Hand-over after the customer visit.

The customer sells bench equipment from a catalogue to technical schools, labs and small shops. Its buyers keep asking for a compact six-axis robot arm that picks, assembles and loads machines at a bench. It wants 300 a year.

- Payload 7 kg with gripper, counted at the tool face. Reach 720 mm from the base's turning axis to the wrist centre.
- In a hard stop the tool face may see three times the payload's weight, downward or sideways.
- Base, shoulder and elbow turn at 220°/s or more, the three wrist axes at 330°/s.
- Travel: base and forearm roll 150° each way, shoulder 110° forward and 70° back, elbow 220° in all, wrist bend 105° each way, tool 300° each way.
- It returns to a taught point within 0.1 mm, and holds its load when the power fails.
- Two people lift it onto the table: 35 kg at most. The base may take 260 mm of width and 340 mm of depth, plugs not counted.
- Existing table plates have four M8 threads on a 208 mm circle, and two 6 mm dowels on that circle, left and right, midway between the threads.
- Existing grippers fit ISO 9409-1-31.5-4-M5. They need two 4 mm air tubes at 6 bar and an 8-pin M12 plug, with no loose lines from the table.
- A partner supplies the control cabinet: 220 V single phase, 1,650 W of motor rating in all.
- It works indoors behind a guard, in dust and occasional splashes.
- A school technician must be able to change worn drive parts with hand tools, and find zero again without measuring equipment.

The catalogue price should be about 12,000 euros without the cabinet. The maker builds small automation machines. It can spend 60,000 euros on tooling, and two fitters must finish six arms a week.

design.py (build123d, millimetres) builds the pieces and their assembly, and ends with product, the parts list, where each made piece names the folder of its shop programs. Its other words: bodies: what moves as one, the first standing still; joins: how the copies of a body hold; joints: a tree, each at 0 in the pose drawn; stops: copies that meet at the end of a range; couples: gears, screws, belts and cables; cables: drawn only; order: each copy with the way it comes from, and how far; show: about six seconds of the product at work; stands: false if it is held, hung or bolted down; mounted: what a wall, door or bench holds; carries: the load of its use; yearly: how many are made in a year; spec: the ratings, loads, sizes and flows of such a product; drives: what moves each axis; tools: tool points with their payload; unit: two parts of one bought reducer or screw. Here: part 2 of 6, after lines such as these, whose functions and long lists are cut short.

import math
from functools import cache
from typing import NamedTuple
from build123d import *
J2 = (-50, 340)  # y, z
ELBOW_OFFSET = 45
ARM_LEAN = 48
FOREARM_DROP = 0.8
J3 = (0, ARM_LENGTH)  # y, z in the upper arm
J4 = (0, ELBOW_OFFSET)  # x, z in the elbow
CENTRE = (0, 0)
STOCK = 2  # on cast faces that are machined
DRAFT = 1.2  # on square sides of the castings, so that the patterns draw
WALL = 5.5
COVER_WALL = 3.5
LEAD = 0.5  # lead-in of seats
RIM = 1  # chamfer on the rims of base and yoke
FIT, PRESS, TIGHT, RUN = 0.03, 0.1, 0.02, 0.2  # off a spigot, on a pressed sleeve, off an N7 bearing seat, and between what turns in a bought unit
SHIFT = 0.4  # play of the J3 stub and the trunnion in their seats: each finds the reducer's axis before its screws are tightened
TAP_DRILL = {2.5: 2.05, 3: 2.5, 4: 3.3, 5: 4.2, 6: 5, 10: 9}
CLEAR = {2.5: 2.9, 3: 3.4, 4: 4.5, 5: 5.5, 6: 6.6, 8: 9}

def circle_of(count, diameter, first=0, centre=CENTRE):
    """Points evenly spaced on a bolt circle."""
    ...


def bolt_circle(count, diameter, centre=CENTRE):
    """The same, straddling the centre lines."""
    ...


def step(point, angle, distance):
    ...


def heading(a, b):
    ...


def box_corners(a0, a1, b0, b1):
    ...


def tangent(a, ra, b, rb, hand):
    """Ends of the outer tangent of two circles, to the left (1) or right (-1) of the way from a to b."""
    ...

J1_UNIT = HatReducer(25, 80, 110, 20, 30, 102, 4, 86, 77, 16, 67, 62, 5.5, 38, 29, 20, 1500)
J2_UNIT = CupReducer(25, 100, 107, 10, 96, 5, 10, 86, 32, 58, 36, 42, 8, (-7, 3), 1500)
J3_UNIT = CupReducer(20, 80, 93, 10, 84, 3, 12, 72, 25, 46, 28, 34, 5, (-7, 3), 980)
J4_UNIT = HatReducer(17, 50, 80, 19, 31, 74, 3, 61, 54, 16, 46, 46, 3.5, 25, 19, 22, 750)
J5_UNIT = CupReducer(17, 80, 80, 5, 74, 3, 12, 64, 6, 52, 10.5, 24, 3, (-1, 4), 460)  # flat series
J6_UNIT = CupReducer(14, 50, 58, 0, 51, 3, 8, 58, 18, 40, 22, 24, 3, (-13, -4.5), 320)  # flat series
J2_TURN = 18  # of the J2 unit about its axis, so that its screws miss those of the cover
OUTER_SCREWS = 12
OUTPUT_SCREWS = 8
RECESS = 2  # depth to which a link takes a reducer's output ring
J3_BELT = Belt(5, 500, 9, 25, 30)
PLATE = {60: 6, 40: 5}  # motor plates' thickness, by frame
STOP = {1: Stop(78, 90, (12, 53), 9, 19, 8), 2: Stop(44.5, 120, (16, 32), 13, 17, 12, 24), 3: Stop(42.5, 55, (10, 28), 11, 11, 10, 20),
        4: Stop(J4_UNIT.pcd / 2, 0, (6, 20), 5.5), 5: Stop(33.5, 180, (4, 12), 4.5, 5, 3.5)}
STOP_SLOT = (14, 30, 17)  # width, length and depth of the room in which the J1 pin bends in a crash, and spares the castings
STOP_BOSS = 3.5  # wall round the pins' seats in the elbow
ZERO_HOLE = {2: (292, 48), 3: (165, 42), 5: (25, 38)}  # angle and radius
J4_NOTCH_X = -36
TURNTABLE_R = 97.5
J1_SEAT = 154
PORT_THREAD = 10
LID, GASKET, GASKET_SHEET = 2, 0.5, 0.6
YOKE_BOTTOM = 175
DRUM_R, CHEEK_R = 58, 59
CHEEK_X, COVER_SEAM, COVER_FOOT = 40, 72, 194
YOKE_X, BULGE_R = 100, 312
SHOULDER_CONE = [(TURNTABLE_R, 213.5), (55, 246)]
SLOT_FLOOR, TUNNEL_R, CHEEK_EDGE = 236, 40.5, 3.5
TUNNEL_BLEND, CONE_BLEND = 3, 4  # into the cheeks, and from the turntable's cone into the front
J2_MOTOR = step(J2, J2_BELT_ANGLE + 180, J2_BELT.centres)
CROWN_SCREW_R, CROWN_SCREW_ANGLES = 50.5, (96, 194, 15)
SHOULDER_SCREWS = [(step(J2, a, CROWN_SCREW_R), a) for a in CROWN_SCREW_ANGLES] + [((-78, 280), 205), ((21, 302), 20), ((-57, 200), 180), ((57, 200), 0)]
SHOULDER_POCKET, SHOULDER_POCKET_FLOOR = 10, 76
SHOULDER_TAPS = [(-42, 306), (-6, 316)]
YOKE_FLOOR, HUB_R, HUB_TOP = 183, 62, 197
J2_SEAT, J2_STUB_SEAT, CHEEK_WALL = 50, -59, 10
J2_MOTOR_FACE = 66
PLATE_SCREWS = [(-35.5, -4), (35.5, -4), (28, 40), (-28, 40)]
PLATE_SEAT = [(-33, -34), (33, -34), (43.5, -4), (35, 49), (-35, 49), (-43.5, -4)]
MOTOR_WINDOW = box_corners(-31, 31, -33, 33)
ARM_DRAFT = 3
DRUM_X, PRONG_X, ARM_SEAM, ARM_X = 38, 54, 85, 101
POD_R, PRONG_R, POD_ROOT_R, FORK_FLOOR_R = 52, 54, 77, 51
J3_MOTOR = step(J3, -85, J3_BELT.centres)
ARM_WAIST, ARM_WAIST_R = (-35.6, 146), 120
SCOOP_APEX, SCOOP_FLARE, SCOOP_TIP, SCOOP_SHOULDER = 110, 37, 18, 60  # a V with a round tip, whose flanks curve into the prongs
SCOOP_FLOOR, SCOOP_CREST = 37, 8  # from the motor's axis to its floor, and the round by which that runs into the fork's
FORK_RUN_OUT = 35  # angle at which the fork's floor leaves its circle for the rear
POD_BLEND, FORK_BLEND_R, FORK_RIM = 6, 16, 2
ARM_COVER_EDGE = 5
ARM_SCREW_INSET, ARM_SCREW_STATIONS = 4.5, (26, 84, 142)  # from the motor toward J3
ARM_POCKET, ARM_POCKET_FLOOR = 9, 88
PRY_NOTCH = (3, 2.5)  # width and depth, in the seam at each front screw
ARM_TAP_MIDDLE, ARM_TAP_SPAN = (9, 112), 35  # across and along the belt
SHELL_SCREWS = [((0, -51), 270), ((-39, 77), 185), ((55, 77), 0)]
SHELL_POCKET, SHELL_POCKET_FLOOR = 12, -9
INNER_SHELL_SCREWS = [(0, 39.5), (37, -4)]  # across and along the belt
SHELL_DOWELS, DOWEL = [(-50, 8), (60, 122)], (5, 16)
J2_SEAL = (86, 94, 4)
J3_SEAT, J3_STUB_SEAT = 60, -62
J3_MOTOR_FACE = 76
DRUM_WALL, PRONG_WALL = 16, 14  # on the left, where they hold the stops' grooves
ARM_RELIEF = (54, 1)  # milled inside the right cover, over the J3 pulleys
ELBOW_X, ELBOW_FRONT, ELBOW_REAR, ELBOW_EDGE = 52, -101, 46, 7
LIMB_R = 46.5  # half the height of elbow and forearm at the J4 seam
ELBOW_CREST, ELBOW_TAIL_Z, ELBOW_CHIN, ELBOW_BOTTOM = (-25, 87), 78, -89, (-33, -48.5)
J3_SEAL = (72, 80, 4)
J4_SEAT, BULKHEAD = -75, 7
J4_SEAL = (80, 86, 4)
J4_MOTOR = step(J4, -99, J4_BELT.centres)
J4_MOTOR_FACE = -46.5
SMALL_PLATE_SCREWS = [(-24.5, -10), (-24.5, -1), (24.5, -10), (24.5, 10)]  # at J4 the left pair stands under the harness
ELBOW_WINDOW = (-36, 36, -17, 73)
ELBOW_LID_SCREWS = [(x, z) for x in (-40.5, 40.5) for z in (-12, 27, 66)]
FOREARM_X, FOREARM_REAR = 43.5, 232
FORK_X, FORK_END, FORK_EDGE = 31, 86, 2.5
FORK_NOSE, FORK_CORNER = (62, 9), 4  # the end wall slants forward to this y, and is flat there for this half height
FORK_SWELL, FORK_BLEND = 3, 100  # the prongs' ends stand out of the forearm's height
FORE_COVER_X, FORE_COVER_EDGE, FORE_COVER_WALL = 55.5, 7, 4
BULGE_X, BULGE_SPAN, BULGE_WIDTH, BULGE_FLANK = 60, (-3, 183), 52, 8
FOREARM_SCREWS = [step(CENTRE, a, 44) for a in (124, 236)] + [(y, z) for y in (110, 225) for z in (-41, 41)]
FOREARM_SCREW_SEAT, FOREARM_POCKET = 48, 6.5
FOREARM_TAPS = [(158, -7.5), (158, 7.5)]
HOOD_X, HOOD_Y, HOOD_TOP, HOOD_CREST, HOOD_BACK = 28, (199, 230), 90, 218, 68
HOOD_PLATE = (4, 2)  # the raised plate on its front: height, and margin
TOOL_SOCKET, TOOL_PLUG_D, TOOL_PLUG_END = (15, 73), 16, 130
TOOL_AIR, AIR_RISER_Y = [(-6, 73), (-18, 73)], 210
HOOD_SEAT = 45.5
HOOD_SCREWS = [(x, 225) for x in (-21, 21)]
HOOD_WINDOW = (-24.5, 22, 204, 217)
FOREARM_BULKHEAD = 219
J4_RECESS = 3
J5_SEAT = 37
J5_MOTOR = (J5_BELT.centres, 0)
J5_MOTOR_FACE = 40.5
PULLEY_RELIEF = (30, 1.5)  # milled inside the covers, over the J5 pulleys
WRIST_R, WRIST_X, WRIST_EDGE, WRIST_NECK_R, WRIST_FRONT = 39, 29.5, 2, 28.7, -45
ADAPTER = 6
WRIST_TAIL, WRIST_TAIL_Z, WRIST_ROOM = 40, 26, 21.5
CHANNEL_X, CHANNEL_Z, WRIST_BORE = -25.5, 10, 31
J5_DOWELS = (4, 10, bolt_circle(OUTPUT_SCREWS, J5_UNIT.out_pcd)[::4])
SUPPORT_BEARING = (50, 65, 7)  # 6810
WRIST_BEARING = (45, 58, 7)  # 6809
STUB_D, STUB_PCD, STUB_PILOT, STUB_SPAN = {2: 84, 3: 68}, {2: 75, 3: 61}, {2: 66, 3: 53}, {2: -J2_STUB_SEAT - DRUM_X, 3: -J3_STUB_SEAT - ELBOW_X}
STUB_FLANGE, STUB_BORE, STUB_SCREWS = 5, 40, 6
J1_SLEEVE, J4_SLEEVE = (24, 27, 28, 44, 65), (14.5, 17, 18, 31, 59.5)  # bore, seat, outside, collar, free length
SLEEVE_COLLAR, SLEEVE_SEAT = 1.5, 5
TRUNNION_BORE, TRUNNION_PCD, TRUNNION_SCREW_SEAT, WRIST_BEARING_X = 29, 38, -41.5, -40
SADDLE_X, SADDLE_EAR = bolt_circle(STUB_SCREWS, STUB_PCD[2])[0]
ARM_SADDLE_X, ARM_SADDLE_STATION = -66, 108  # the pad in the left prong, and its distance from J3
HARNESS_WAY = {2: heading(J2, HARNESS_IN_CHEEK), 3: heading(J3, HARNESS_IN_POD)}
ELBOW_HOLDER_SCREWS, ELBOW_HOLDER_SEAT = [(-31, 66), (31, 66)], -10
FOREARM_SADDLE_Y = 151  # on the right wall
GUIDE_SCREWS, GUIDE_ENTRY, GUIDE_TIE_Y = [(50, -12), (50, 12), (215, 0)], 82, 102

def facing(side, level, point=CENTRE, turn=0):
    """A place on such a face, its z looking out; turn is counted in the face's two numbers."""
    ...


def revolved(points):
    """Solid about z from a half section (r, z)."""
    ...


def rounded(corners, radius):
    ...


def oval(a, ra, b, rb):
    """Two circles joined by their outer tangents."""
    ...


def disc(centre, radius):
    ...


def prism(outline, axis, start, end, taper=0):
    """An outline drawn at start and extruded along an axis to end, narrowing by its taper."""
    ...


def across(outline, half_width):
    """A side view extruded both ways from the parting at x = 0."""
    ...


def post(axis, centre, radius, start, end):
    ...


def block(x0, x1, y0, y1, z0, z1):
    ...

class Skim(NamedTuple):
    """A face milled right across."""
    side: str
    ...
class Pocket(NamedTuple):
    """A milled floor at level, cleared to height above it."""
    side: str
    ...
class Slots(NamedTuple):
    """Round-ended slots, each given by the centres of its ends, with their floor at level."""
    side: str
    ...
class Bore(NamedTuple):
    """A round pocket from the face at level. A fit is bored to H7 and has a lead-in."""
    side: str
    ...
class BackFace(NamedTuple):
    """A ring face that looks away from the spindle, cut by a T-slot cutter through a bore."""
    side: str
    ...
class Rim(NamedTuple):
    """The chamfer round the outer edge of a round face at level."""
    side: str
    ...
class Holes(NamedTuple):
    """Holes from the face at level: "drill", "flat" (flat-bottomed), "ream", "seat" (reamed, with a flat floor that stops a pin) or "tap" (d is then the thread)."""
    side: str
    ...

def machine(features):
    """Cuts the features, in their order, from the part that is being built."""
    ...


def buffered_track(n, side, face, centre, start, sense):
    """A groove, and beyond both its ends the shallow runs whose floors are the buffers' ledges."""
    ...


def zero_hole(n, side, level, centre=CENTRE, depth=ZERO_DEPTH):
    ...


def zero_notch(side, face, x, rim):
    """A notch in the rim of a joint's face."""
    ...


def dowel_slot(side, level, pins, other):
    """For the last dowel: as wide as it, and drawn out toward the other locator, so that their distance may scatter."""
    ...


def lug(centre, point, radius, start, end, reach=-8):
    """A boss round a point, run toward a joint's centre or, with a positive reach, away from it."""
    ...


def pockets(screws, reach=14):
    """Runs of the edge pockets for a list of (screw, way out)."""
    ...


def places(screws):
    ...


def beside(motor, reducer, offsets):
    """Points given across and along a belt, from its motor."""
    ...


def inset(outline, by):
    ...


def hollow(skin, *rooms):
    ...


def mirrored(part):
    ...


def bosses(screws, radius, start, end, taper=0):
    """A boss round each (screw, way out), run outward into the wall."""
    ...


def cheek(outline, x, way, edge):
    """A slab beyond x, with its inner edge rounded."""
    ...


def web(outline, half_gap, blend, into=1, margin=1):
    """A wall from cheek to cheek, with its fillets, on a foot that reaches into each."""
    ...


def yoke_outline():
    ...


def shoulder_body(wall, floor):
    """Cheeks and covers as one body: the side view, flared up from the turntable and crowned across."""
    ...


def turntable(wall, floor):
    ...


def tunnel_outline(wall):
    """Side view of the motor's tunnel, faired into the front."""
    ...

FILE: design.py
def above_tunnel(wall):
    """Side view of the gap between the cheeks: all above its floor and the motor's tunnel."""
    with BuildSketch() as window:
        add(rounded(box_corners(-125, 95, SLOT_FLOOR - wall, 412), 0))
        add(tunnel_outline(wall), mode=Mode.SUBTRACT)
    return window.sketch


def cover_side(x, z):
    """All that lies beyond the right cover's seam and above its foot."""
    return prism(rounded(box_corners(-150, 150, z, 450), 0), "X", x, 120, 1.5)


@cache
def yoke_envelope():
    with BuildPart() as yoke:
        add(shoulder_body(0, YOKE_BOTTOM - 8))
        add(turntable(0, YOKE_BOTTOM - 8))
        fillet([e for e in yoke.edges().filter_by_position(Axis.Z, SHOULDER_CONE[0][1] + 5, SLOT_FLOOR) if e.center().Y < 0], CONE_BLEND)
        for way in (1, -1):
            side = prism(rounded(box_corners(-150, 150, COVER_FOOT + 1, 450), 0), "X", way * 120, way * (COVER_SEAM + STOCK), 1.5)
            add(side, mode=Mode.SUBTRACT)
            # The ledge under the cover's foot has a cast chamfer
            bevel = revolved([(TURNTABLE_R + RIM, COVER_FOOT - 2 * RIM), (TURNTABLE_R + RIM, COVER_FOOT + 3 * RIM), (TURNTABLE_R - 4 * RIM, COVER_FOOT + 3 * RIM)])
            add(bevel & block(*sorted((way * COVER_SEAM, way * 120)), -150, 150, 150, 250), mode=Mode.SUBTRACT)
        add(across(rounded(box_corners(-150, 150, YOKE_BOTTOM - 2 * STOCK, 450), 0), 105), mode=Mode.INTERSECT)
    return yoke.part


@cache
def yoke_gap():
    with BuildPart() as gap:
        add(prism(above_tunnel(0), "X", -CHEEK_X - CHEEK_EDGE - 1, CHEEK_X + CHEEK_EDGE + 1))
        add([cheek(inset(yoke_outline(), 0.5), CHEEK_X, way, CHEEK_EDGE) for way in (1, -1)], mode=Mode.SUBTRACT)
        add(web(tunnel_outline(0), CHEEK_X, TUNNEL_BLEND, CHEEK_EDGE + 1, 0.1), mode=Mode.SUBTRACT)
    return gap.part


@cache
def yoke_room():
    """What the core forms."""
    with BuildPart() as room:
        add(shoulder_body(WALL, YOKE_FLOOR))
        add(turntable(WALL, YOKE_FLOOR))
        add(prism(above_tunnel(4.5), "X", -CHEEK_X - 6, CHEEK_X + 6), mode=Mode.SUBTRACT)
        for way in (1, -1):
            ends = sorted((way * (COVER_SEAM - WALL), way * 120))
            add(block(*ends, -150, 150, COVER_FOOT - WALL, COVER_FOOT + WALL), mode=Mode.SUBTRACT)
            ends = sorted((way * (COVER_SEAM + STOCK + 1), way * 120))
            add(block(*ends, -150, 150, COVER_FOOT, 450), mode=Mode.SUBTRACT)
            add(bosses(SHOULDER_SCREWS[len(CROWN_SCREW_ANGLES) * (way > 0):], 4.5, way * 80, way * (CHEEK_X + 2)), mode=Mode.SUBTRACT)
        # Hub on the J1 reducer, seats of the J2 reducer and its stub, bosses for the stop pins, bulkhead for the motor
        add(revolved([(0, 170), (HUB_R + 6, 170), (HUB_R + 6, YOKE_FLOOR), (HUB_R - 4, HUB_TOP), (0, HUB_TOP)]), mode=Mode.SUBTRACT)
        add(post("X", J2, CHEEK_R - 2, CHEEK_X, J2_SEAT + STOCK), mode=Mode.SUBTRACT)
        add(post("X", J2, CHEEK_R - 2, -CHEEK_X - CHEEK_WALL, -CHEEK_X), mode=Mode.SUBTRACT)
        add(post("X", J2, STUB_D[2] / 2 + LEAD, J2_STUB_SEAT - STOCK, -CHEEK_X), mode=Mode.SUBTRACT)
        add(post("X", STOP[2].at(J2), STOP[2].pin[0], J2_STUB_SEAT - STOCK, -CHEEK_X), mode=Mode.SUBTRACT)
        add(prism(oval(STOP[1].at(), STOP[1].pin[0], step(STOP[1].at(), STOP[1].angle, 12), STOP[1].pin[0] + 1), "Z", YOKE_BOTTOM, SLOT_FLOOR), mode=Mode.SUBTRACT)
        add(prism(oval(J1_STOP_RUN[0], STOP[1].pin[0], J1_STOP_RUN[1], STOP[1].pin[0]), "Z", YOKE_BOTTOM, YOKE_BOTTOM + STOP_SLOT[2] + WALL), mode=Mode.SUBTRACT)
        add(prism(rounded(beside(J2_MOTOR, J2, box_corners(-75, 75, -52, 47)), 0), "X", J2_MOTOR_FACE - 7, J2_MOTOR_FACE + STOCK), mode=Mode.SUBTRACT)
        add(prism(inset(rounded(beside(J2_MOTOR, J2, MOTOR_WINDOW), 8), STOCK), "X", 55, 70))
        add(post("X", J2, J2_UNIT.body_d / 2 - STOCK, CHEEK_X - 1, 60))
        add(post("X", J2, STUB_PILOT[2] / 2 - STOCK, J2_STUB_SEAT - 2 * STOCK, 1 - CHEEK_X))
        add(revolved([(0, 168), (52, 168), (52, 182), (28, 182), (28, 188.5), (11, 188.5), (11, HUB_TOP + 2), (0, HUB_TOP + 2)]))
    return room.part


def yoke_casting():
    return hollow(yoke_envelope(), yoke_gap(), yoke_room())


J1_OUT = J1_SEAT + J1_UNIT.height
J1_SLEEVE_SEAT = J1_OUT + J1_UNIT.boss + SLEEVE_COLLAR
J1_OUTER_SCREWS = bolt_circle(OUTER_SCREWS, J1_UNIT.pcd)
J1_STOP_RUN = [step(STOP[1].at(), STOP[1].angle + way, (STOP_SLOT[1] - STOP_SLOT[0]) / 2) for way in (90, -90)]
J2_FLANGE_SCREWS = circle_of(J2_UNIT.screws, J2_UNIT.pcd, 180 / J2_UNIT.screws + J2_TURN, J2)
J2_STUB_SCREWS = circle_of(STUB_SCREWS, STUB_PCD[2], HARNESS_WAY[2] - 180 / STUB_SCREWS, J2)
COVER_SEAT = [(-84, COVER_FOOT), (88, COVER_FOOT), (2, 404), (-104, 404), (-122, 330)]
YOKE_CUTS = [
    Skim("-Z", YOKE_BOTTOM),
    Rim("-Z", YOKE_BOTTOM, TURNTABLE_R),
    Bore("-Z", YOKE_BOTTOM, CENTRE, J1_UNIT.outer_d + 1, J1_OUT - YOKE_BOTTOM),
    Bore("-Z", J1_OUT, CENTRE, J1_UNIT.boss_d, J1_SLEEVE_SEAT - J1_OUT, True),
    Bore("-Z", J1_SLEEVE_SEAT, CENTRE, J1_SLEEVE[1], HUB_TOP - J1_SLEEVE_SEAT + 1, True),
    Holes("-Z", J1_OUT, J1_OUTER_SCREWS, 4, HUB_TOP - J1_OUT + 2, "tap"),
    Slots("-Z", YOKE_BOTTOM + STOP_SLOT[2], [J1_STOP_RUN], STOP_SLOT[0], STOP_SLOT[2] + LEAD),
    Holes("-Z", YOKE_BOTTOM + STOP_SLOT[2], [STOP[1].at()], STOP[1].pin[0], STOP[1].pin[1] - STOP[1].out - STOP_SLOT[2], "seat"),
    zero_notch("-Z", YOKE_BOTTOM, 0, TURNTABLE_R),
    Pocket("+X", COVER_SEAM, COVER_SEAT, 10.5, 28),
    Pocket("+X", J2_MOTOR_FACE, beside(J2_MOTOR, J2, PLATE_SEAT), 8.5, 7),
    Pocket("+X", J2_MOTOR_FACE - 8, beside(J2_MOTOR, J2, MOTOR_WINDOW), 6.5, 9),
    Bore("+X", COVER_SEAM, J2, J2_UNIT.flange_d + 1, COVER_SEAM - J2_SEAT),
    Bore("+X", J2_SEAT, J2, J2_UNIT.body_d, J2_SEAT - CHEEK_X + 0.5, True),
    Holes("+X", COVER_SEAM, places(SHOULDER_SCREWS[len(CROWN_SCREW_ANGLES):5]), 3, 8, "tap"),
    Holes("+X", J2_MOTOR_FACE, beside(J2_MOTOR, J2, PLATE_SCREWS), 4, 8.5, "tap"),
    Pocket("-X", -COVER_SEAM, COVER_SEAT, 10.5, 28),
    Bore("-X", J2_STUB_SEAT - STOCK, J2, STUB_D[2] + 2, STOCK),
    Bore("-X", -COVER_SEAM, STOP[2].at(J2), STOP[2].pin[0] + 1, COVER_SEAM + J2_STUB_SEAT),
    Bore("-X", J2_STUB_SEAT, J2, STUB_PILOT[2], -J2_STUB_SEAT - CHEEK_X + 0.5, True),
    Holes("-X", -COVER_SEAM, places(SHOULDER_SCREWS[:5]), 3, 8, "tap"),
    Holes("-X", J2_STUB_SEAT, [STOP[2].at(J2)], STOP[2].pin[0], -J2_STUB_SEAT - CHEEK_X + 1, "ream"),
    zero_hole(2, "-X", -CHEEK_X - CHEEK_WALL, J2, CHEEK_WALL + 1),
]
YOKE_JIG_HOLES = [
    Holes("-X", J2_STUB_SEAT, J2_STUB_SCREWS, 4, 9.5, "tap"),
    Holes("+X", J2_SEAT, J2_FLANGE_SCREWS, J2_UNIT.screw, J2_SEAT - CHEEK_X + 2, "tap"),
    *[Holes(side, x, places(SHOULDER_SCREWS[5:]), 3, 8, "tap") for side, x in (("+X", COVER_SEAM), ("-X", -COVER_SEAM))],
]


def make_yoke():
    with BuildPart() as yoke:
        add(yoke_casting())
        machine(YOKE_CUTS + YOKE_JIG_HOLES)
    return yoke.part


def shoulder_cover_body(wall):
    """The cover; with wall, the room inside it."""
    with BuildPart() as cover:
        add(shoulder_body(wall, YOKE_BOTTOM - 8))
        add(cover_side(COVER_SEAM - STOCK - bool(wall), COVER_FOOT + 0.5 + wall), mode=Mode.INTERSECT)
        if wall:
            add(bosses(SHOULDER_SCREWS, SHOULDER_POCKET / 2 + 3.2, 104, 66), mode=Mode.SUBTRACT)
    return cover.part


def shoulder_cover_casting():
    return hollow(shoulder_cover_body(0), shoulder_cover_body(COVER_WALL))


def shoulder_cover_cuts(way):
    out, back = ("+X", "-X")[::way]
    feet = [(point, 270) for point in places(SHOULDER_SCREWS[5:])]  # these two pockets open to the foot as well
    return [
        Skim(back, way * COVER_SEAM),
        Holes(back, way * COVER_SEAM, places(SHOULDER_SCREWS), CLEAR[3], SHOULDER_POCKET_FLOOR - COVER_SEAM + 1),
        Slots(out, way * SHOULDER_POCKET_FLOOR, pockets(SHOULDER_SCREWS + feet), SHOULDER_POCKET, 26),
        Holes(out, way * (YOKE_X + 0.5), SHOULDER_TAPS, 4, 8.5, "tap"),
    ]


def make_right_shoulder_cover():
    with BuildPart() as cover:
        add(shoulder_cover_casting())
        machine(shoulder_cover_cuts(1))
    return cover.part


def make_left_shoulder_cover():
    with BuildPart() as cover:
        add(make_right_shoulder_cover())
        mirror(about=Plane.YZ, mode=Mode.REPLACE)
    return cover.part


# ================================================================ upper arm
ARM_SLOPE = math.tan(math.radians(ARM_DRAFT))
ARM_COVER_R = (POD_R - ARM_SEAM * ARM_SLOPE, PRONG_R - ARM_SEAM * ARM_SLOPE)
ARM_WAY = heading(J3_MOTOR, J3)
ARM_COVER_SCREWS = [(step(J3_MOTOR, ARM_WAY, ARM_SCREW_INSET - ARM_COVER_R[0]), ARM_WAY + 180)] + [
    (beside(J3_MOTOR, J3, [(way * (ARM_COVER_R[0] + (PRONG_R - POD_R) * s / J3_BELT.centres - ARM_SCREW_INSET), s)])[0], ARM_WAY - 90 * way)
    for way in (1, -1) for s in ARM_SCREW_STATIONS]
ARM_TAPS = beside(J3_MOTOR, J3, [step(ARM_TAP_MIDDLE, way, ARM_TAP_SPAN / 2) for way in (180, 0)])
ALL_SHELL_SCREWS = places(SHELL_SCREWS) + beside(J3_MOTOR, J3, INNER_SHELL_SCREWS)
J2_OUT = J2_SEAT - J2_UNIT.reach
J2_FLOOR = 6  # the face under the J2 output screws
J2_OUTPUT_SCREWS = bolt_circle(OUTPUT_SCREWS, J2_UNIT.out_pcd)
J3_FLANGE_SCREWS = bolt_circle(J3_UNIT.screws, J3_UNIT.pcd, J3)
J3_STUB_SCREWS = circle_of(STUB_SCREWS, STUB_PCD[3], HARNESS_WAY[3] - 180 / STUB_SCREWS, J3)
ARM_SADDLE = step(J3, HARNESS_WAY[3], ARM_SADDLE_STATION)
ARM_SADDLE_SCREWS = [step(ARM_SADDLE, HARNESS_WAY[3] + way, SADDLE_EAR) for way in (90, -90)]
J2_TRACK, J2_LEDGES = buffered_track(2, "-X", -DRUM_X, CENTRE, STOP[2].angle + ARM_LEAN, -1)
J3_ENTRY = STOP[3].angle + ARM_LEAN + FOREARM_DROP  # here the elbow's pin slides into its groove
J3_TRACK, J3_LEDGES = buffered_track(3, "+X", -PRONG_X, J3, J3_ENTRY, 1)


def arm_outline():
    """Side view at the seam between the shells."""
    front = tangent(CENTRE, DRUM_R, ARM_WAIST, 0, 1)[0], tangent(J3, PRONG_R, ARM_WAIST, 0, -1)[0]
    lower, upper = tangent(CENTRE, DRUM_R, J3_MOTOR, POD_R, -1), tangent(J3_MOTOR, POD_R, J3, PRONG_R, -1)
    with BuildSketch() as outline:
        with BuildLine():
            ThreePointArc(front[0], (0, -DRUM_R), lower[0])
            Line(*lower)
            RadiusArc(lower[1], upper[0], -POD_R)
            Line(*upper)
            ThreePointArc(upper[1], step(J3, 90, PRONG_R), front[1])
            FilletPolyline(front[1], ARM_WAIST, front[0], radius=ARM_WAIST_R)
        make_face()
    return outline.sketch


@cache
def arm_envelope(wall):
    """The right shell before its fork is cut: drum and neck, and the pod that swells from them to the prong."""
    rise = (POD_ROOT_R - ARM_COVER_R[0] - 1) / (ARM_SEAM - DRUM_X)
    root = POD_ROOT_R + wall * (rise - math.hypot(1, rise))
    with BuildSketch() as section:
        add(rounded([(0, -10), (root + 12, -10), (root + 12, 0), (root, 0), (root - 60 * rise, 60), (0, 60)], 0))
        fillet(section.vertices().sort_by_distance((root, 0))[0], POD_BLEND + wall)
    with BuildPart() as pod:
        revolve(Plane.XZ * section.sketch, axis=Axis.Z)
    with BuildPart() as arm:
        add(prism(inset(arm_outline(), wall - STOCK * ARM_SLOPE), "X", -STOCK - bool(wall), ARM_SEAM + STOCK + bool(wall), ARM_DRAFT))
        with BuildPart(mode=Mode.SUBTRACT):
            add(prism(rounded(box_corners(-100, 100, -100, J3_MOTOR[1] - 2), 0), "X", DRUM_X - wall, 100))
            with Locations(facing("+X", DRUM_X - wall, J3_MOTOR, 90)):
                add(pod.part, mode=Mode.SUBTRACT)
    return arm.part


def fork_front(wall):
    """Front view of the gap between the prongs, which ends in the scoop."""
    shoulder = SCOOP_APEX + PRONG_X / math.tan(math.radians(SCOOP_FLARE))
    with BuildSketch() as gap:
        add(rounded([(0, SCOOP_APEX), (PRONG_X, shoulder), (PRONG_X, 420), (-PRONG_X, 420), (-PRONG_X, shoulder)], 0))
        fillet(gap.vertices().group_by(Axis.Y)[1], SCOOP_SHOULDER)
        fillet(gap.vertices().sort_by(Axis.Y)[0], SCOOP_TIP)
    return inset(gap.sketch, -wall)


def fork_side(wall):
    """Side view of what stays between the prongs: the scoop's floor, and the round floor over the motor."""
    r, front = FORK_FLOOR_R - wall, SCOOP_FLOOR - wall
    foot, crest = beside(J3_MOTOR, J3, [(-front, -70), (-front, math.sqrt(r ** 2 - front ** 2))])
    rear = step(J3_MOTOR, FORK_RUN_OUT, r)
    tail = step(rear, FORK_RUN_OUT - 90, 130)
    with BuildSketch() as root:
        with BuildLine():
            ThreePointArc(crest, step(J3_MOTOR, 90, r), rear)
            Polyline(rear, tail, foot, crest)
        make_face()
        fillet(root.vertices().sort_by_distance(crest)[0], SCOOP_CREST - wall)
    return root.sketch


@cache
def arm_fork(wall):
    """Room for the elbow, and the scoop into which the forearm folds."""
    with BuildPart() as fork:
        add(prism(fork_front(wall), "Y", -80, 115))
        add(prism(fork_side(wall), "X", -80, 80), mode=Mode.SUBTRACT)
        fillet([e for e in fork.edges(Select.NEW) if e.center().Y < 114], FORK_BLEND_R + wall)
    return fork.part


def shell_pockets():
    """Edge pockets of the screws that join the shells."""
    return [prism(oval(a, SHELL_POCKET / 2 + 1, b, SHELL_POCKET / 2 + 2), "X", 50, 1 - SHELL_POCKET_FLOOR, 1.5) for a, b in pockets(SHELL_SCREWS)]


@cache
def arm_room(right):
    """What the core forms, drawn on the right for both shells."""
    with BuildPart() as room:
        add(arm_envelope(WALL))
        add(arm_fork(WALL), mode=Mode.SUBTRACT)
        in_prong = [screw for screw in ARM_COVER_SCREWS if screw[0][1] > J3_MOTOR[1] + FORK_FLOOR_R]
        add(bosses(in_prong, 4.5, 92, PRONG_X), mode=Mode.SUBTRACT)
        add(bosses([screw for screw in ARM_COVER_SCREWS if screw not in in_prong], 4.5, 92, ARM_SEAM - 14), mode=Mode.SUBTRACT)
        add(bosses(SHELL_SCREWS, SHELL_POCKET / 2 + 4, -5, 22 if right else DRUM_X), mode=Mode.SUBTRACT)
        add(bosses(zip(ALL_SHELL_SCREWS[-2:], (ARM_WAY, ARM_WAY - 90)), 5.5, -5, 18 if right else 1 - SHELL_POCKET_FLOOR), mode=Mode.SUBTRACT)
        add(bosses(zip(SHELL_DOWELS, (180, 0)), 5.5, -5, 14), mode=Mode.SUBTRACT)
        if right:
            add(post("X", CENTRE, DRUM_R, J2_FLOOR - STOCK, DRUM_X), mode=Mode.SUBTRACT)
            add(post("X", J3, PRONG_R, PRONG_X, J3_SEAT + STOCK), mode=Mode.SUBTRACT)
            add(prism(rounded(beside(J3_MOTOR, J3, box_corners(-70, 70, -70, 48)), 0), "X", J3_MOTOR_FACE - 7, J3_MOTOR_FACE + STOCK), mode=Mode.SUBTRACT)
            add(prism(inset(rounded(beside(J3_MOTOR, J3, MOTOR_WINDOW), 8), STOCK), "X", 60, 80))
            add(post("X", J3, J3_UNIT.body_d / 2 - STOCK, PRONG_X - 1, 70))
        else:
            add(post("X", CENTRE, DRUM_R, DRUM_X - DRUM_WALL, DRUM_X), mode=Mode.SUBTRACT)
            add(prism(oval(ARM_SADDLE_SCREWS[0], 6, ARM_SADDLE_SCREWS[1], 6), "X", PRONG_X, STOCK - ARM_SADDLE_X), mode=Mode.SUBTRACT)
            add(post("X", J3, PRONG_R, PRONG_X, PRONG_X + PRONG_WALL), mode=Mode.SUBTRACT)
            add(post("X", J3, STUB_D[3] / 2 - STOCK, STOCK - J3_STUB_SEAT, 70))
            add(post("X", CENTRE, SUPPORT_BEARING[1] / 2 - 5, 20, DRUM_X + 1))
            add(post("X", J3, STUB_PILOT[3] / 2 - STOCK, PRONG_X - 1, 70))
    return room.part


def arm_recesses(right):
    """What the pattern leaves open: the cup for the J2 reducer, or the screws' pockets."""
    return [prism(disc(CENTRE, J2_UNIT.body_d / 2), "X", DRUM_X + 1, J2_OUT + RECESS + STOCK, 3)] if right else shell_pockets()


@cache
def forked_arm():
    with BuildPart() as shell:
        add(arm_envelope(0))
        add(arm_fork(0), mode=Mode.SUBTRACT)
        fillet(shell.edges(Select.NEW).filter_by_position(Axis.X, 0.1 - STOCK, ARM_SEAM), FORK_RIM)
    return shell.part


def arm_casting(right):
    casting = hollow(forked_arm(), arm_recesses(right), arm_room(right))
    return casting if right else mirrored(casting)


def pry_notches(side):
    """A blade in them lifts the cover off its sealant."""
    width, depth = PRY_NOTCH
    runs = [(step(point, way, ARM_SCREW_INSET), step(point, way, ARM_SCREW_INSET + width)) for point, way in ARM_COVER_SCREWS[-len(ARM_SCREW_STATIONS):]]
    return Slots(side, (ARM_SEAM - depth) * int(side[0] + "1"), runs, width, depth + LEAD)


RIGHT_SHELL_CUTS = [
    Skim("-X", 0),
    Bore("-X", J2_FLOOR - STOCK, CENTRE, J2_UNIT.out_pcd + 15, STOCK),
    Holes("-X", J2_FLOOR, J2_OUTPUT_SCREWS, CLEAR[J2_UNIT.out_screw], J2_OUT + RECESS + STOCK - J2_FLOOR + 1),
    Holes("-X", 0, ALL_SHELL_SCREWS, 5, 12.5, "tap"),
    Holes("-X", 0, SHELL_DOWELS, DOWEL[0], DOWEL[1] / 2, "ream"),
    Skim("+X", ARM_SEAM),
    Pocket("+X", J3_MOTOR_FACE, beside(J3_MOTOR, J3, PLATE_SEAT), 8.5, 13),
    Pocket("+X", J3_MOTOR_FACE - 8, beside(J3_MOTOR, J3, MOTOR_WINDOW), 6.5, 9),
    Bore("+X", ARM_SEAM, J3, J3_UNIT.flange_d + 1, ARM_SEAM - J3_SEAT),
    Bore("+X", J3_SEAT, J3, J3_UNIT.body_d, J3_SEAT - PRONG_X + 0.5, True),
    Bore("+X", DRUM_X, CENTRE, J2_UNIT.body_d + 3, DRUM_X - J2_OUT - RECESS),
    Bore("+X", DRUM_X, CENTRE, J2_SEAL[1], J2_SEAL[2], True),
    Bore("+X", J2_OUT + RECESS, CENTRE, J2_UNIT.out_d, RECESS, True),
    pry_notches("+X"),
    Holes("+X", ARM_SEAM, places(ARM_COVER_SCREWS), 3, 9, "tap"),
    Holes("+X", J3_MOTOR_FACE, beside(J3_MOTOR, J3, PLATE_SCREWS), 4, 8.5, "tap"),
]
RIGHT_SHELL_JIG_HOLES = [Holes("+X", J3_SEAT, J3_FLANGE_SCREWS, 3, 7, "tap")]

LEFT_SHELL_CUTS = [
    Skim("+X", 0),
    Holes("+X", 0, ALL_SHELL_SCREWS, CLEAR[5], 2 - SHELL_POCKET_FLOOR),
    Holes("+X", 0, SHELL_DOWELS[:1], DOWEL[0], DOWEL[1] / 2 + 1, "ream"),
    dowel_slot("+X", 0, (*DOWEL, SHELL_DOWELS), SHELL_DOWELS[0]),
    J3_TRACK,
    *J3_LEDGES,
    Slots("+X", J3_TRACK.level, [(step(J3, J3_ENTRY, J3_TRACK.r), step(J3, J3_ENTRY, PRONG_R))], J3_TRACK.width, J3_TRACK.height),
    Skim("-X", -ARM_SEAM),
    Bore("-X", -PRONG_X - PRONG_WALL, J3, STUB_D[3] + 1, PRONG_X + PRONG_WALL + J3_STUB_SEAT),
    Bore("-X", J3_STUB_SEAT, J3, STUB_PILOT[3] + SHIFT, -J3_STUB_SEAT - PRONG_X + 0.5, True),
    Bore("-X", -DRUM_X, CENTRE, SUPPORT_BEARING[1] - 5, DRUM_WALL + 1),
    Bore("-X", -DRUM_X, CENTRE, SUPPORT_BEARING[1] - TIGHT, SUPPORT_BEARING[2], True),
    J2_TRACK,
    *J2_LEDGES,
    Slots("-X", ARM_SADDLE_X, [tuple(ARM_SADDLE_SCREWS)], 13, STOCK + 1),
    pry_notches("-X"),
    zero_hole(2, "-X", -DRUM_X),
    zero_hole(3, "-X", -PRONG_X - PRONG_WALL, J3, PRONG_WALL + 1),
    Holes("-X", ARM_SADDLE_X, ARM_SADDLE_SCREWS, 4, 8, "tap"),
    Holes("-X", -ARM_SEAM, places(ARM_COVER_SCREWS), 3, 9, "tap"),
    Holes("-X", SHELL_POCKET_FLOOR - 1, ALL_SHELL_SCREWS, 10, 1, "flat"),
]
LEFT_SHELL_JIG_HOLES = [Holes("-X", J3_STUB_SEAT, J3_STUB_SCREWS, 4, 9.5, "tap")]


def make_right_arm_shell():
    with BuildPart() as shell:
        add(arm_casting(True))
        machine(RIGHT_SHELL_CUTS + RIGHT_SHELL_JIG_HOLES)
    return shell.part


def make_left_arm_shell():
    with BuildPart() as shell:
        add(arm_casting(False))
        machine(LEFT_SHELL_CUTS + LEFT_SHELL_JIG_HOLES)
    return shell.part


def arm_cover_outline():
    return inset(oval(J3_MOTOR, ARM_COVER_R[0], J3, ARM_COVER_R[1]), -STOCK * ARM_SLOPE)


def arm_cover_body(wall):
    """The cover; with wall, the room inside it."""
    with BuildPart() as cover:
        add(prism(inset(arm_cover_outline(), wall), "X", ARM_SEAM - STOCK - bool(wall), ARM_X - wall, ARM_DRAFT))
        chamfer(cover.edges().group_by(Axis.X)[-1], ARM_COVER_EDGE - wall / 2)
        if wall:
            add(bosses(ARM_COVER_SCREWS, ARM_POCKET / 2 + 3.2, ARM_X, ARM_SEAM - 5), mode=Mode.SUBTRACT)
    return cover.part


def arm_cover_casting():
    return hollow(arm_cover_body(0), arm_cover_body(COVER_WALL))


def arm_cover_cuts(way):
    out, back = ("+X", "-X")[::way]
    return [
        Skim(back, way * ARM_SEAM),
        *[Bore(back, ARM_X - COVER_WALL, centre, *ARM_RELIEF) for centre in (J3, J3_MOTOR) if way > 0],
        Holes(back, way * ARM_SEAM, places(ARM_COVER_SCREWS), CLEAR[3], ARM_POCKET_FLOOR - ARM_SEAM + 1),
        Slots(out, way * ARM_POCKET_FLOOR, pockets(ARM_COVER_SCREWS), ARM_POCKET, ARM_X - ARM_POCKET_FLOOR + 1),
        Holes(out, way * ARM_X, ARM_TAPS, 3, 5, "tap"),
    ]


def make_right_arm_cover():
    with BuildPart() as cover:
        add(arm_cover_casting())
        machine(arm_cover_cuts(1))
    return cover.part


def make_left_arm_cover():
    with BuildPart() as cover:
        add(arm_cover_casting())
        mirror(about=Plane.YZ, mode=Mode.REPLACE)
        machine(arm_cover_cuts(-1))
    return cover.part


# ================================================================ elbow
J3_OUT = J3_SEAT - J3_UNIT.reach
J3_FLOOR = 27.5  # the face under the J3 output screws
J3_OUTPUT_SCREWS = bolt_circle(OUTPUT_SCREWS, J3_UNIT.out_pcd)
J4_RING_SCREWS = circle_of(J4_UNIT.ring_screws, J4_UNIT.ring_pcd, 90, J4)[1:]  # no driver reaches the top hole, which stays empty
J4_PLATE_SCREWS = [(J4_MOTOR[0] + u, J4_MOTOR[1] + v) for u, v in SMALL_PLATE_SCREWS]
J4_PLATE_SEAT = J4_MOTOR_FACE - PLATE[40]
PIN_SEAT = {n: STOP[n].pin[1] - STOP[n].out for n in (3, 4)}


def elbow_outline():
    top, under, rear, front = ELBOW_OFFSET + LIMB_R, ELBOW_OFFSET - LIMB_R, ELBOW_REAR + STOCK + 1, ELBOW_FRONT - 20
    with BuildSketch() as outline:
        with BuildLine():
            ThreePointArc((front, top), ELBOW_CREST, (rear, ELBOW_TAIL_Z))
            Polyline((rear, ELBOW_TAIL_Z), (rear, ELBOW_BOTTOM[1]), ELBOW_BOTTOM, (ELBOW_CHIN, under), (front, under), (front, top))
        make_face()
        for corner, radius in ((ELBOW_BOTTOM, 50), ((rear, ELBOW_BOTTOM[1]), 24), ((rear, ELBOW_TAIL_Z), 9), ((ELBOW_CHIN, under), 12)):
            fillet(outline.vertices().sort_by_distance(corner)[0], radius)
    return outline.sketch


@cache
def elbow_skin():
    with BuildPart() as elbow:
        add(prism(elbow_outline(), "X", 0, ELBOW_X, DRAFT))
        fillet(elbow.edges().group_by(Axis.X)[-1].sort_by(Axis.Y)[1:], ELBOW_EDGE)
        mirror(about=Plane.YZ)
        add(across(rounded(box_corners(ELBOW_FRONT - STOCK - 1, 100, -100, 120), 0), 60), mode=Mode.INTERSECT)
        add(prism(disc(CENTRE, J3_UNIT.body_d / 2), "X", ELBOW_X + 1, J3_OUT + RECESS + STOCK, 3), mode=Mode.SUBTRACT)
    return elbow.part


@cache
def elbow_room():
    """What the core forms."""
    bulkhead = J4_SEAT + BULKHEAD + STOCK
    with BuildPart() as room:
        add(prism(inset(elbow_outline(), 5), "X", 0, ELBOW_X - 5, DRAFT))
        fillet(room.edges().group_by(Axis.X)[-1].sort_by(Axis.Y)[1:], 2.5)
        mirror(about=Plane.YZ)
        add(block(-60, 60, -130, bulkhead, -60, 100), mode=Mode.SUBTRACT)
        add(block(-60, 60, ELBOW_REAR - 6, 60, -24, 100), mode=Mode.SUBTRACT)
        add(prism(rounded(box_corners(*ELBOW_WINDOW), 6), "Y", ELBOW_REAR - 8, ELBOW_REAR + 6))
        # Cup for the J3 reducer, seat of the support bearing, bosses for the stop pins and the zero pin, lugs for the plug holder, ribs for the motor plate
        cup = J3_SEAL[1] / 2 + 4
        add(facing("+X", J3_FLOOR - 1) * revolved([(0, 0), (cup - 17, 0), (cup, 4), (cup, 25), (0, 25)]), mode=Mode.SUBTRACT)
        add(post("X", CENTRE, SUPPORT_BEARING[1] / 2 + 6, -ELBOW_X, 10 - ELBOW_X), mode=Mode.SUBTRACT)
        add(lug(CENTRE, step(CENTRE, *ZERO_HOLE[3]), 7, -ELBOW_X, 10 - ELBOW_X), mode=Mode.SUBTRACT)
        add(post("X", STOP[3].at(), STOP[3].pin[0] / 2 + STOP_BOSS, -ELBOW_X, PIN_SEAT[3] + 2.5 - ELBOW_X), mode=Mode.SUBTRACT)
        r = STOP[4].pin[0] / 2 + STOP_BOSS
        add(prism(oval(STOP[4].at(J4), r, step(J4, STOP[4].angle, ELBOW_X), r + 1), "Y", J4_SEAT, J4_SEAT + PIN_SEAT[4] + STOP_BOSS), mode=Mode.SUBTRACT)
        for x, z in ELBOW_HOLDER_SCREWS:
            add(prism(oval((x, z), 4.5, (math.copysign(ELBOW_X, x), z), 5.5), "Y", ELBOW_HOLDER_SEAT - 12, ELBOW_HOLDER_SEAT), mode=Mode.SUBTRACT)
        for k in (0, 2):
            add(prism(oval(J4_PLATE_SCREWS[k], 4.5, J4_PLATE_SCREWS[k + 1], 4.5), "Y", J4_SEAT, J4_PLATE_SEAT + STOCK), mode=Mode.SUBTRACT)
        add(post("X", CENTRE, SUPPORT_BEARING[1] / 2 - 5, -ELBOW_X - 1, -30))
        add(post("Y", J4, J4_UNIT.pilot_d / 2 - STOCK, J4_SEAT - 5, bulkhead + 1))
        add(post("Y", J4, J4_UNIT.outer_d / 2 - 1, ELBOW_FRONT - 6, J4_SEAT - STOCK))
    return room.part


def elbow_casting():
    return hollow(elbow_skin(), elbow_room())


ELBOW_CUTS = [
    Skim("-Y", ELBOW_FRONT),
    Bore("-Y", ELBOW_FRONT, J4, J4_UNIT.outer_d + 2, J4_SEAT - ELBOW_FRONT),
    Bore("-Y", ELBOW_FRONT, J4, J4_SEAL[1], J4_SEAL[2], True),
    Bore("-Y", J4_SEAT, J4, J4_UNIT.pilot_d, BULKHEAD + STOCK + 1, True),
    BackFace("-Y", J4_SEAT + BULKHEAD, J4, J4_UNIT.ring_pcd + 7, J4_UNIT.pilot_d),
    Holes("-Y", J4_SEAT, [STOP[4].at(J4)], STOP[4].pin[0], PIN_SEAT[4], "seat"),
    zero_notch("-Y", ELBOW_FRONT, J4_NOTCH_X, ELBOW_OFFSET + LIMB_R),
    Skim("+Y", ELBOW_REAR),
    Pocket("+Y", J4_PLATE_SEAT, box_corners(-35.8, 25, -13.5, 26), 10.5, 3),
    Holes("+Y", ELBOW_REAR, ELBOW_LID_SCREWS, 3, 7, "tap"),
    Bore("+X", ELBOW_X, CENTRE, J3_UNIT.body_d + 3, ELBOW_X - J3_OUT - RECESS),
    Bore("+X", ELBOW_X, CENTRE, J3_SEAL[1], J3_SEAL[2], True),
    Bore("+X", J3_OUT + RECESS, CENTRE, J3_UNIT.out_d, RECESS, True),
    Holes("+X", J3_OUT, J3_OUTPUT_SCREWS, CLEAR[5], J3_OUT - J3_FLOOR + 2),
    Bore("-X", -ELBOW_X, CENTRE, SUPPORT_BEARING[1] - 5, 11),
    Bore("-X", -ELBOW_X, CENTRE, SUPPORT_BEARING[1] - TIGHT, SUPPORT_BEARING[2], True),
    Bore("-X", J3_FLOOR - 1, CENTRE, J3_UNIT.out_pcd + 11, 1),
    Holes("-X", -ELBOW_X, [STOP[3].at()], STOP[3].pin[0], PIN_SEAT[3], "seat"),
    zero_hole(3, "-X", -ELBOW_X),
]
ELBOW_JIG_HOLES = [
    Holes("-Y", J4_SEAT, J4_RING_SCREWS, CLEAR[3], BULKHEAD + 1),
    Holes("+Y", J4_PLATE_SEAT, J4_PLATE_SCREWS, 3, 9, "tap"),
    Holes("+Y", ELBOW_HOLDER_SEAT, ELBOW_HOLDER_SCREWS, 3, 8, "tap"),
]


def make_elbow():
    with BuildPart() as elbow:
        add(elbow_casting())
        machine(ELBOW_CUTS + ELBOW_JIG_HOLES)
    return elbow.part


# ================================================================ forearm
J4_OUT = FOREARM_REAR - J4_RECESS
J4_SLEEVE_SEAT = J4_OUT - J4_UNIT.boss - SLEEVE_COLLAR
J4_OUTER_SCREWS = bolt_circle(OUTER_SCREWS, J4_UNIT.pcd)
J4_DOG_SCREWS = J4_OUTER_SCREWS[4:8]  # opposite the stop pin
J4_PLAIN_SCREWS = J4_OUTER_SCREWS[:4] + J4_OUTER_SCREWS[8:]
FOREARM_WALL_X = J5_MOTOR_FACE - 6
FOREARM_SADDLE_SCREWS = [(FOREARM_SADDLE_Y + way * SADDLE_EAR, 0) for way in (1, -1)]
J5_FLANGE_SCREWS = bolt_circle(J5_UNIT.screws, J5_UNIT.pcd)
J5_PLATE_SCREWS = beside(J5_MOTOR, CENTRE, SMALL_PLATE_SCREWS)
J5_WINDOW = beside(J5_MOTOR, CENTRE, box_corners(-21, 21, -22.5, 22.5))
FOREARM_BOSSES = [(p, heading(CENTRE, p) if p[0] < 0 else math.copysign(90, p[1])) for p in FOREARM_SCREWS]
FOREARM_SIDE_R = LIMB_R - FOREARM_X * math.tan(math.radians(DRAFT))


def forearm_outline(r, rear):
    end_r, centre_z = r + FORK_SWELL, LIMB_R + FORK_BLEND
    angle = math.degrees(math.asin(centre_z / (centre_z + FORK_SWELL)))
    blend_y = centre_z / math.tan(math.radians(angle))
    with BuildSketch() as outline:
        with BuildLine():
            Polyline((blend_y, -r), (rear, -r), (rear, r), (blend_y, r))
            RadiusArc((blend_y, r), step(CENTRE, angle, end_r), centre_z - r)
            ThreePointArc(step(CENTRE, angle, end_r), (-end_r, 0), step(CENTRE, -angle, end_r))
            RadiusArc(step(CENTRE, -angle, end_r), (blend_y, -r), centre_z - r)
        make_face()
    return outline.sketch


@cache
def forearm_envelope():
    return across(forearm_outline(LIMB_R, FOREARM_REAR + STOCK + 1), FOREARM_X + STOCK)


def fork_wall(wall):
    """Side view of what lies behind the fork's end wall."""
    y, z = FORK_NOSE
    far = step((y, z), heading(FORK_NOSE, (FORK_END, LIMB_R)), 65)
    return inset(rounded([(y, -z), (far[0], -far[1]), (far[0] + 60, -far[1]), (far[0] + 60, far[1]), far, (y, z)], 14), wall)


@cache
def forearm_fork():
    side = FORK_X + FORK_EDGE + 0.5
    with BuildPart() as fork:
        add(block(-side, side, -60, FORK_END + 12, -60, 60))
        add([cheek(forearm_outline(LIMB_R - 0.4, FOREARM_REAR), FORK_X, way, FORK_EDGE) for way in (1, -1)], mode=Mode.SUBTRACT)
        add([web(fork_wall(0), FORK_X, FORK_CORNER), prism(fork_wall(-FORK_CORNER), "X", FORK_X, side + 1), prism(fork_wall(-FORK_CORNER), "X", -FORK_X, -side - 1)], mode=Mode.SUBTRACT)
    return fork.part


@cache
def forearm_room():
    """What the core forms."""
    inside = forearm_outline(LIMB_R - 5.3, FOREARM_BULKHEAD)
    with BuildPart() as room:
        add(prism(inside, "X", -FOREARM_X - 3, FOREARM_X + 3))
        with BuildPart(mode=Mode.SUBTRACT):
            add(block(-FORK_X - WALL, J5_SEAT + STOCK, -80, FORK_END + 12, -60, 60))
            add(prism(fork_wall(WALL), "X", -FORK_X - WALL, J5_SEAT + STOCK), mode=Mode.SUBTRACT)
        add(block(FOREARM_WALL_X, J5_MOTOR_FACE + STOCK, FORK_NOSE[0] - 6, FOREARM_REAR, -60, 60), mode=Mode.SUBTRACT)
        add(post("X", CENTRE, WRIST_BEARING[1] / 2 + 5, WRIST_BEARING_X, -FORK_X), mode=Mode.SUBTRACT)
        add(lug(CENTRE, STOP[5].at(), 6, WRIST_BEARING_X, -FORK_X, 8), mode=Mode.SUBTRACT)
        add([post("X", point, 4.5, -FOREARM_X - STOCK, -FORK_X - 1) for point in GUIDE_SCREWS], mode=Mode.SUBTRACT)
        for way in (1, -1):
            add(bosses(FOREARM_BOSSES, 4.5, way * 50, way * FORK_X), mode=Mode.SUBTRACT)
        add(prism(inset(rounded(J5_WINDOW, 7), STOCK), "X", 28, 44))
        add(post("X", CENTRE, J5_UNIT.body_d / 2 - STOCK, FORK_X - 1, 42))
        add(post("X", CENTRE, WRIST_BEARING[1] / 2 - 4, -42, 1 - FORK_X))
    return room.part


def forearm_casting():
    return hollow(forearm_envelope(), forearm_fork(), forearm_room())


FOREARM_CUTS = [
    Skim("+X", FOREARM_X),
    Bore("+X", FOREARM_X, CENTRE, J5_UNIT.flange_d + 1, FOREARM_X - J5_SEAT),
    Bore("+X", J5_SEAT, CENTRE, J5_UNIT.body_d, J5_SEAT - FORK_X + 0.5, True),
    Pocket("+X", J5_MOTOR_FACE, beside(J5_MOTOR, CENTRE, box_corners(-31, 31, -24, 24)), 6.5, 4),
    Pocket("+X", J5_MOTOR_FACE - 7, J5_WINDOW, 5.5, 8),
    Holes("+X", FOREARM_X, FOREARM_SCREWS, 3, 7, "tap"),
    Holes("+X", J5_SEAT, J5_FLANGE_SCREWS, 3, 7, "tap"),
    Holes("+X", J5_MOTOR_FACE, J5_PLATE_SCREWS, 3, 7, "tap"),
    Holes("+X", J5_MOTOR_FACE + STOCK, FOREARM_SADDLE_SCREWS, 4, J5_MOTOR_FACE + STOCK - FOREARM_WALL_X + 1.5, "tap"),
    Skim("-X", -FOREARM_X),
    Bore("-X", WRIST_BEARING_X, CENTRE, WRIST_BEARING[1] - 4, -WRIST_BEARING_X - FORK_X + 0.5),  # it leaves the shoulder of the bearing's outer ring
    Bore("-X", WRIST_BEARING_X, CENTRE, WRIST_BEARING[1] - TIGHT, WRIST_BEARING[2], True),
    Holes("-X", -FOREARM_X, FOREARM_SCREWS + GUIDE_SCREWS, 3, 7, "tap"),
    Holes("-X", WRIST_BEARING_X, [STOP[5].at()], STOP[5].pin[0], -WRIST_BEARING_X - FORK_X + 1, "ream"),
    zero_hole(5, "-X", -FORK_X - WALL, depth=WALL + 1),
    Skim("+Y", FOREARM_REAR),
    Bore("+Y", FOREARM_REAR, CENTRE, J4_UNIT.outer_d + 1, J4_RECESS),
    Bore("+Y", J4_OUT, CENTRE, J4_UNIT.boss_d, J4_OUT - J4_SLEEVE_SEAT, True),
    Bore("+Y", J4_SLEEVE_SEAT, CENTRE, J4_SLEEVE[1], J4_SLEEVE_SEAT - FOREARM_BULKHEAD + 1, True),
    Holes("+Y", J4_OUT, J4_PLAIN_SCREWS, 3, 7, "tap"),
    Holes("+Y", J4_OUT, J4_DOG_SCREWS, 3, J4_OUT - FOREARM_BULKHEAD + 1, "tap"),
    zero_notch("+Y", FOREARM_REAR, J4_NOTCH_X, LIMB_R),
    Pocket("+Z", HOOD_SEAT, box_corners(-HOOD_X - 1.5, HOOD_X + 1.5, HOOD_Y[0] - 1, FOREARM_REAR + 6), 4.5, 2),
    Pocket("+Z", LIMB_R - 6.5, box_corners(*HOOD_WINDOW), 4.5, 7),
    Holes("+Z", HOOD_SEAT, HOOD_SCREWS, 3, 8, "tap"),
]


def make_forearm():
    with BuildPart() as forearm:
        add(forearm_casting())
        machine(FOREARM_CUTS)
    return forearm.part


def forearm_cover_body(wall):
    """The cover with its rounded rim and raised oval; with wall, the room inside it."""
    start, top = FOREARM_X + GASKET - STOCK - bool(wall), FORE_COVER_X - wall
    flank = math.degrees(math.atan2(BULGE_FLANK, BULGE_X - FORE_COVER_X))
    r = BULGE_WIDTH / 2 - 0.5 * wall
    with BuildPart() as body:
        add(prism(forearm_outline(FOREARM_SIDE_R - 1.2 * wall, FOREARM_REAR - 1.2 * wall), "X", start, top, 1.5))
        fillet([e for e in body.edges().group_by(Axis.X)[-1] if e.center().Y < FOREARM_REAR - 10], FORE_COVER_EDGE - wall)
        add(prism(oval((BULGE_SPAN[0], 0), r, (BULGE_SPAN[1], 0), r), "X", top, BULGE_X - wall, flank))
        if wall:
            add(bosses(FOREARM_BOSSES, FOREARM_POCKET / 2 + 3, FORE_COVER_X, FOREARM_X - 4), mode=Mode.SUBTRACT)
    return body.part


def forearm_cover_casting():
    return hollow(forearm_cover_body(0), forearm_cover_body(FORE_COVER_WALL))


FOREARM_COVER_CUTS = [
    Skim("-X", FOREARM_X + GASKET),
    *[Bore("-X", BULGE_X - FORE_COVER_WALL, centre, *PULLEY_RELIEF) for centre in (CENTRE, J5_MOTOR)],
    Holes("-X", FOREARM_X + GASKET, FOREARM_SCREWS, CLEAR[3], FOREARM_SCREW_SEAT - FOREARM_X),
    Slots("+X", FOREARM_SCREW_SEAT, pockets(FOREARM_BOSSES, 8), FOREARM_POCKET, FORE_COVER_X - FOREARM_SCREW_SEAT + 1),
    Holes("+X", BULGE_X, FOREARM_TAPS, 3, 5, "tap"),
]


def make_forearm_cover():
    with BuildPart() as cover:
        add(forearm_cover_casting())
        machine(FOREARM_COVER_CUTS)
    return cover.part


HOOD_SCREW_SEAT = HOOD_SEAT + 10


def hood_plan(front, rear, margin=0):
    return rounded(box_corners(margin - HOOD_X, HOOD_X - margin, front, rear), 3)


def hood_skin():
    (front, rear), (plate, margin), foot = HOOD_Y, HOOD_PLATE, HOOD_SEAT - STOCK
    with BuildSketch() as side:
        add(rounded([(front, foot), (rear + 1, foot), (rear + 1, HOOD_BACK - 2), (HOOD_CREST, HOOD_TOP), (front, HOOD_TOP)], 0))
        for corner, radius in (((HOOD_CREST, HOOD_TOP), 9), ((rear + 1, HOOD_BACK - 2), 25)):
            fillet(side.vertices().sort_by_distance(corner)[0], radius)
    with BuildPart() as hood:
        add(prism(hood_plan(front + plate - 0.5, rear + 0.6), "Z", foot, HOOD_TOP, DRAFT))
        add(prism(side.sketch, "X", -HOOD_X - 1, HOOD_X + 1), mode=Mode.INTERSECT)
        add(prism(hood_plan(front - STOCK - 0.6, AIR_RISER_Y, margin), "Z", foot, HOOD_TOP - margin, DRAFT))
    return hood.part


def hood_room():
    """What the core forms behind the socket; the left half is solid, and drilled for the air."""
    with BuildPart() as room:
        for z, left, right, front, rear in ((HOOD_SEAT - STOCK - 1, 4, 24, 205, 220.5), (HOOD_BACK + 8, 4.8, 23.2, 205.8, 219.5), (HOOD_TOP - 4, 5.1, 22.9, 206.1, 213.5)):
            with BuildSketch(Plane.XY.offset(z)):
                add(rounded(box_corners(left, right, front, rear), 3))
        loft(ruled=True)
    return room.part


def hood_casting():
    return hollow(hood_skin(), hood_room())


AIR_RISERS = [(x, AIR_RISER_Y) for x, _ in TOOL_AIR]
HOOD_CUTS = [
    Skim("-Z", HOOD_SEAT),
    Holes("-Z", HOOD_SEAT, AIR_RISERS, TAP_DRILL[5], TOOL_AIR[0][1] - HOOD_SEAT + 3),
    Holes("-Z", HOOD_SEAT, AIR_RISERS, 5, 6, "tap"),
    Holes("-Z", HOOD_SEAT, HOOD_SCREWS, CLEAR[3], HOOD_SCREW_SEAT - HOOD_SEAT + 1),
    Holes("+Z", HOOD_TOP - 4, HOOD_SCREWS, 6.2, HOOD_TOP - 4 - HOOD_SCREW_SEAT, "flat"),
    Skim("-Y", HOOD_Y[0]),
    Holes("-Y", HOOD_Y[0], [TOOL_SOCKET], PORT_THREAD, 9, "tap"),
    Holes("-Y", HOOD_Y[0], TOOL_AIR, TAP_DRILL[5], AIR_RISER_Y - HOOD_Y[0] - 1),
    Holes("-Y", HOOD_Y[0], TOOL_AIR, 5, 6, "tap"),
]


def make_outlet_hood():
    with BuildPart() as hood:
        add(hood_casting())
        machine(HOOD_CUTS)
    return hood.part


# ================================================================ wrist
J5_OUT = J5_SEAT - J5_UNIT.reach
J5_OUTPUT_SCREWS = [point for point in bolt_circle(OUTPUT_SCREWS, J5_UNIT.out_pcd) if point not in J5_DOWELS[2]]
J5_SCREW_SEAT = J5_OUT - 3
TRUNNION_SCREWS = bolt_circle(4, TRUNNION_PCD)
J6_RING_SCREWS = bolt_circle(J6_UNIT.screws, J6_UNIT.pcd)
J6_SEAT = WRIST_FRONT - ADAPTER


@cache
def wrist_skin():
    with BuildPart() as wrist:
        add(across(disc(CENTRE, WRIST_R + 0.3), WRIST_X))
        fillet([e for group in (0, -1) for e in wrist.edges().group_by(Axis.X)[group]], WRIST_EDGE)
        add(across(rounded(box_corners(0, WRIST_TAIL + STOCK + 0.6, -WRIST_TAIL_Z - 0.3, WRIST_TAIL_Z + 0.3), 0), WRIST_X))
        add(post("Y", CENTRE, WRIST_NECK_R, -10, WRIST_FRONT - 5))
        add(across(rounded(box_corners(WRIST_FRONT - STOCK - 0.6, 60, -60, 60), 0), 32), mode=Mode.INTERSECT)
    return wrist.part


@cache
def wrist_room():
    """What the core forms: the motor's room, and a channel beside it for the cables."""
    with BuildPart() as room:
        add(prism(rounded(box_corners(-WRIST_ROOM, WRIST_ROOM, -WRIST_ROOM, WRIST_ROOM), 6), "Y", WRIST_FRONT + 15.5, WRIST_TAIL + 5))
        add(prism(rounded(box_corners(-18.5, 18.5, -18.5, 18.5), 6), "Y", WRIST_FRONT - 5, WRIST_FRONT + 17))
        add(prism(rounded(box_corners(-26, 22, -WRIST_R + 6, WRIST_R - 6), 18), "X", -WRIST_ROOM + 1, WRIST_ROOM - 1))
        add(prism(rounded(box_corners(CHANNEL_X, -10, -CHANNEL_Z, CHANNEL_Z), 2), "Y", 0, WRIST_TAIL + 5))
        add(post("X", CENTRE, WRIST_BORE / 2 - STOCK, -WRIST_X - 1, -15))
    return room.part


def wrist_casting():
    return hollow(wrist_skin(), wrist_room())
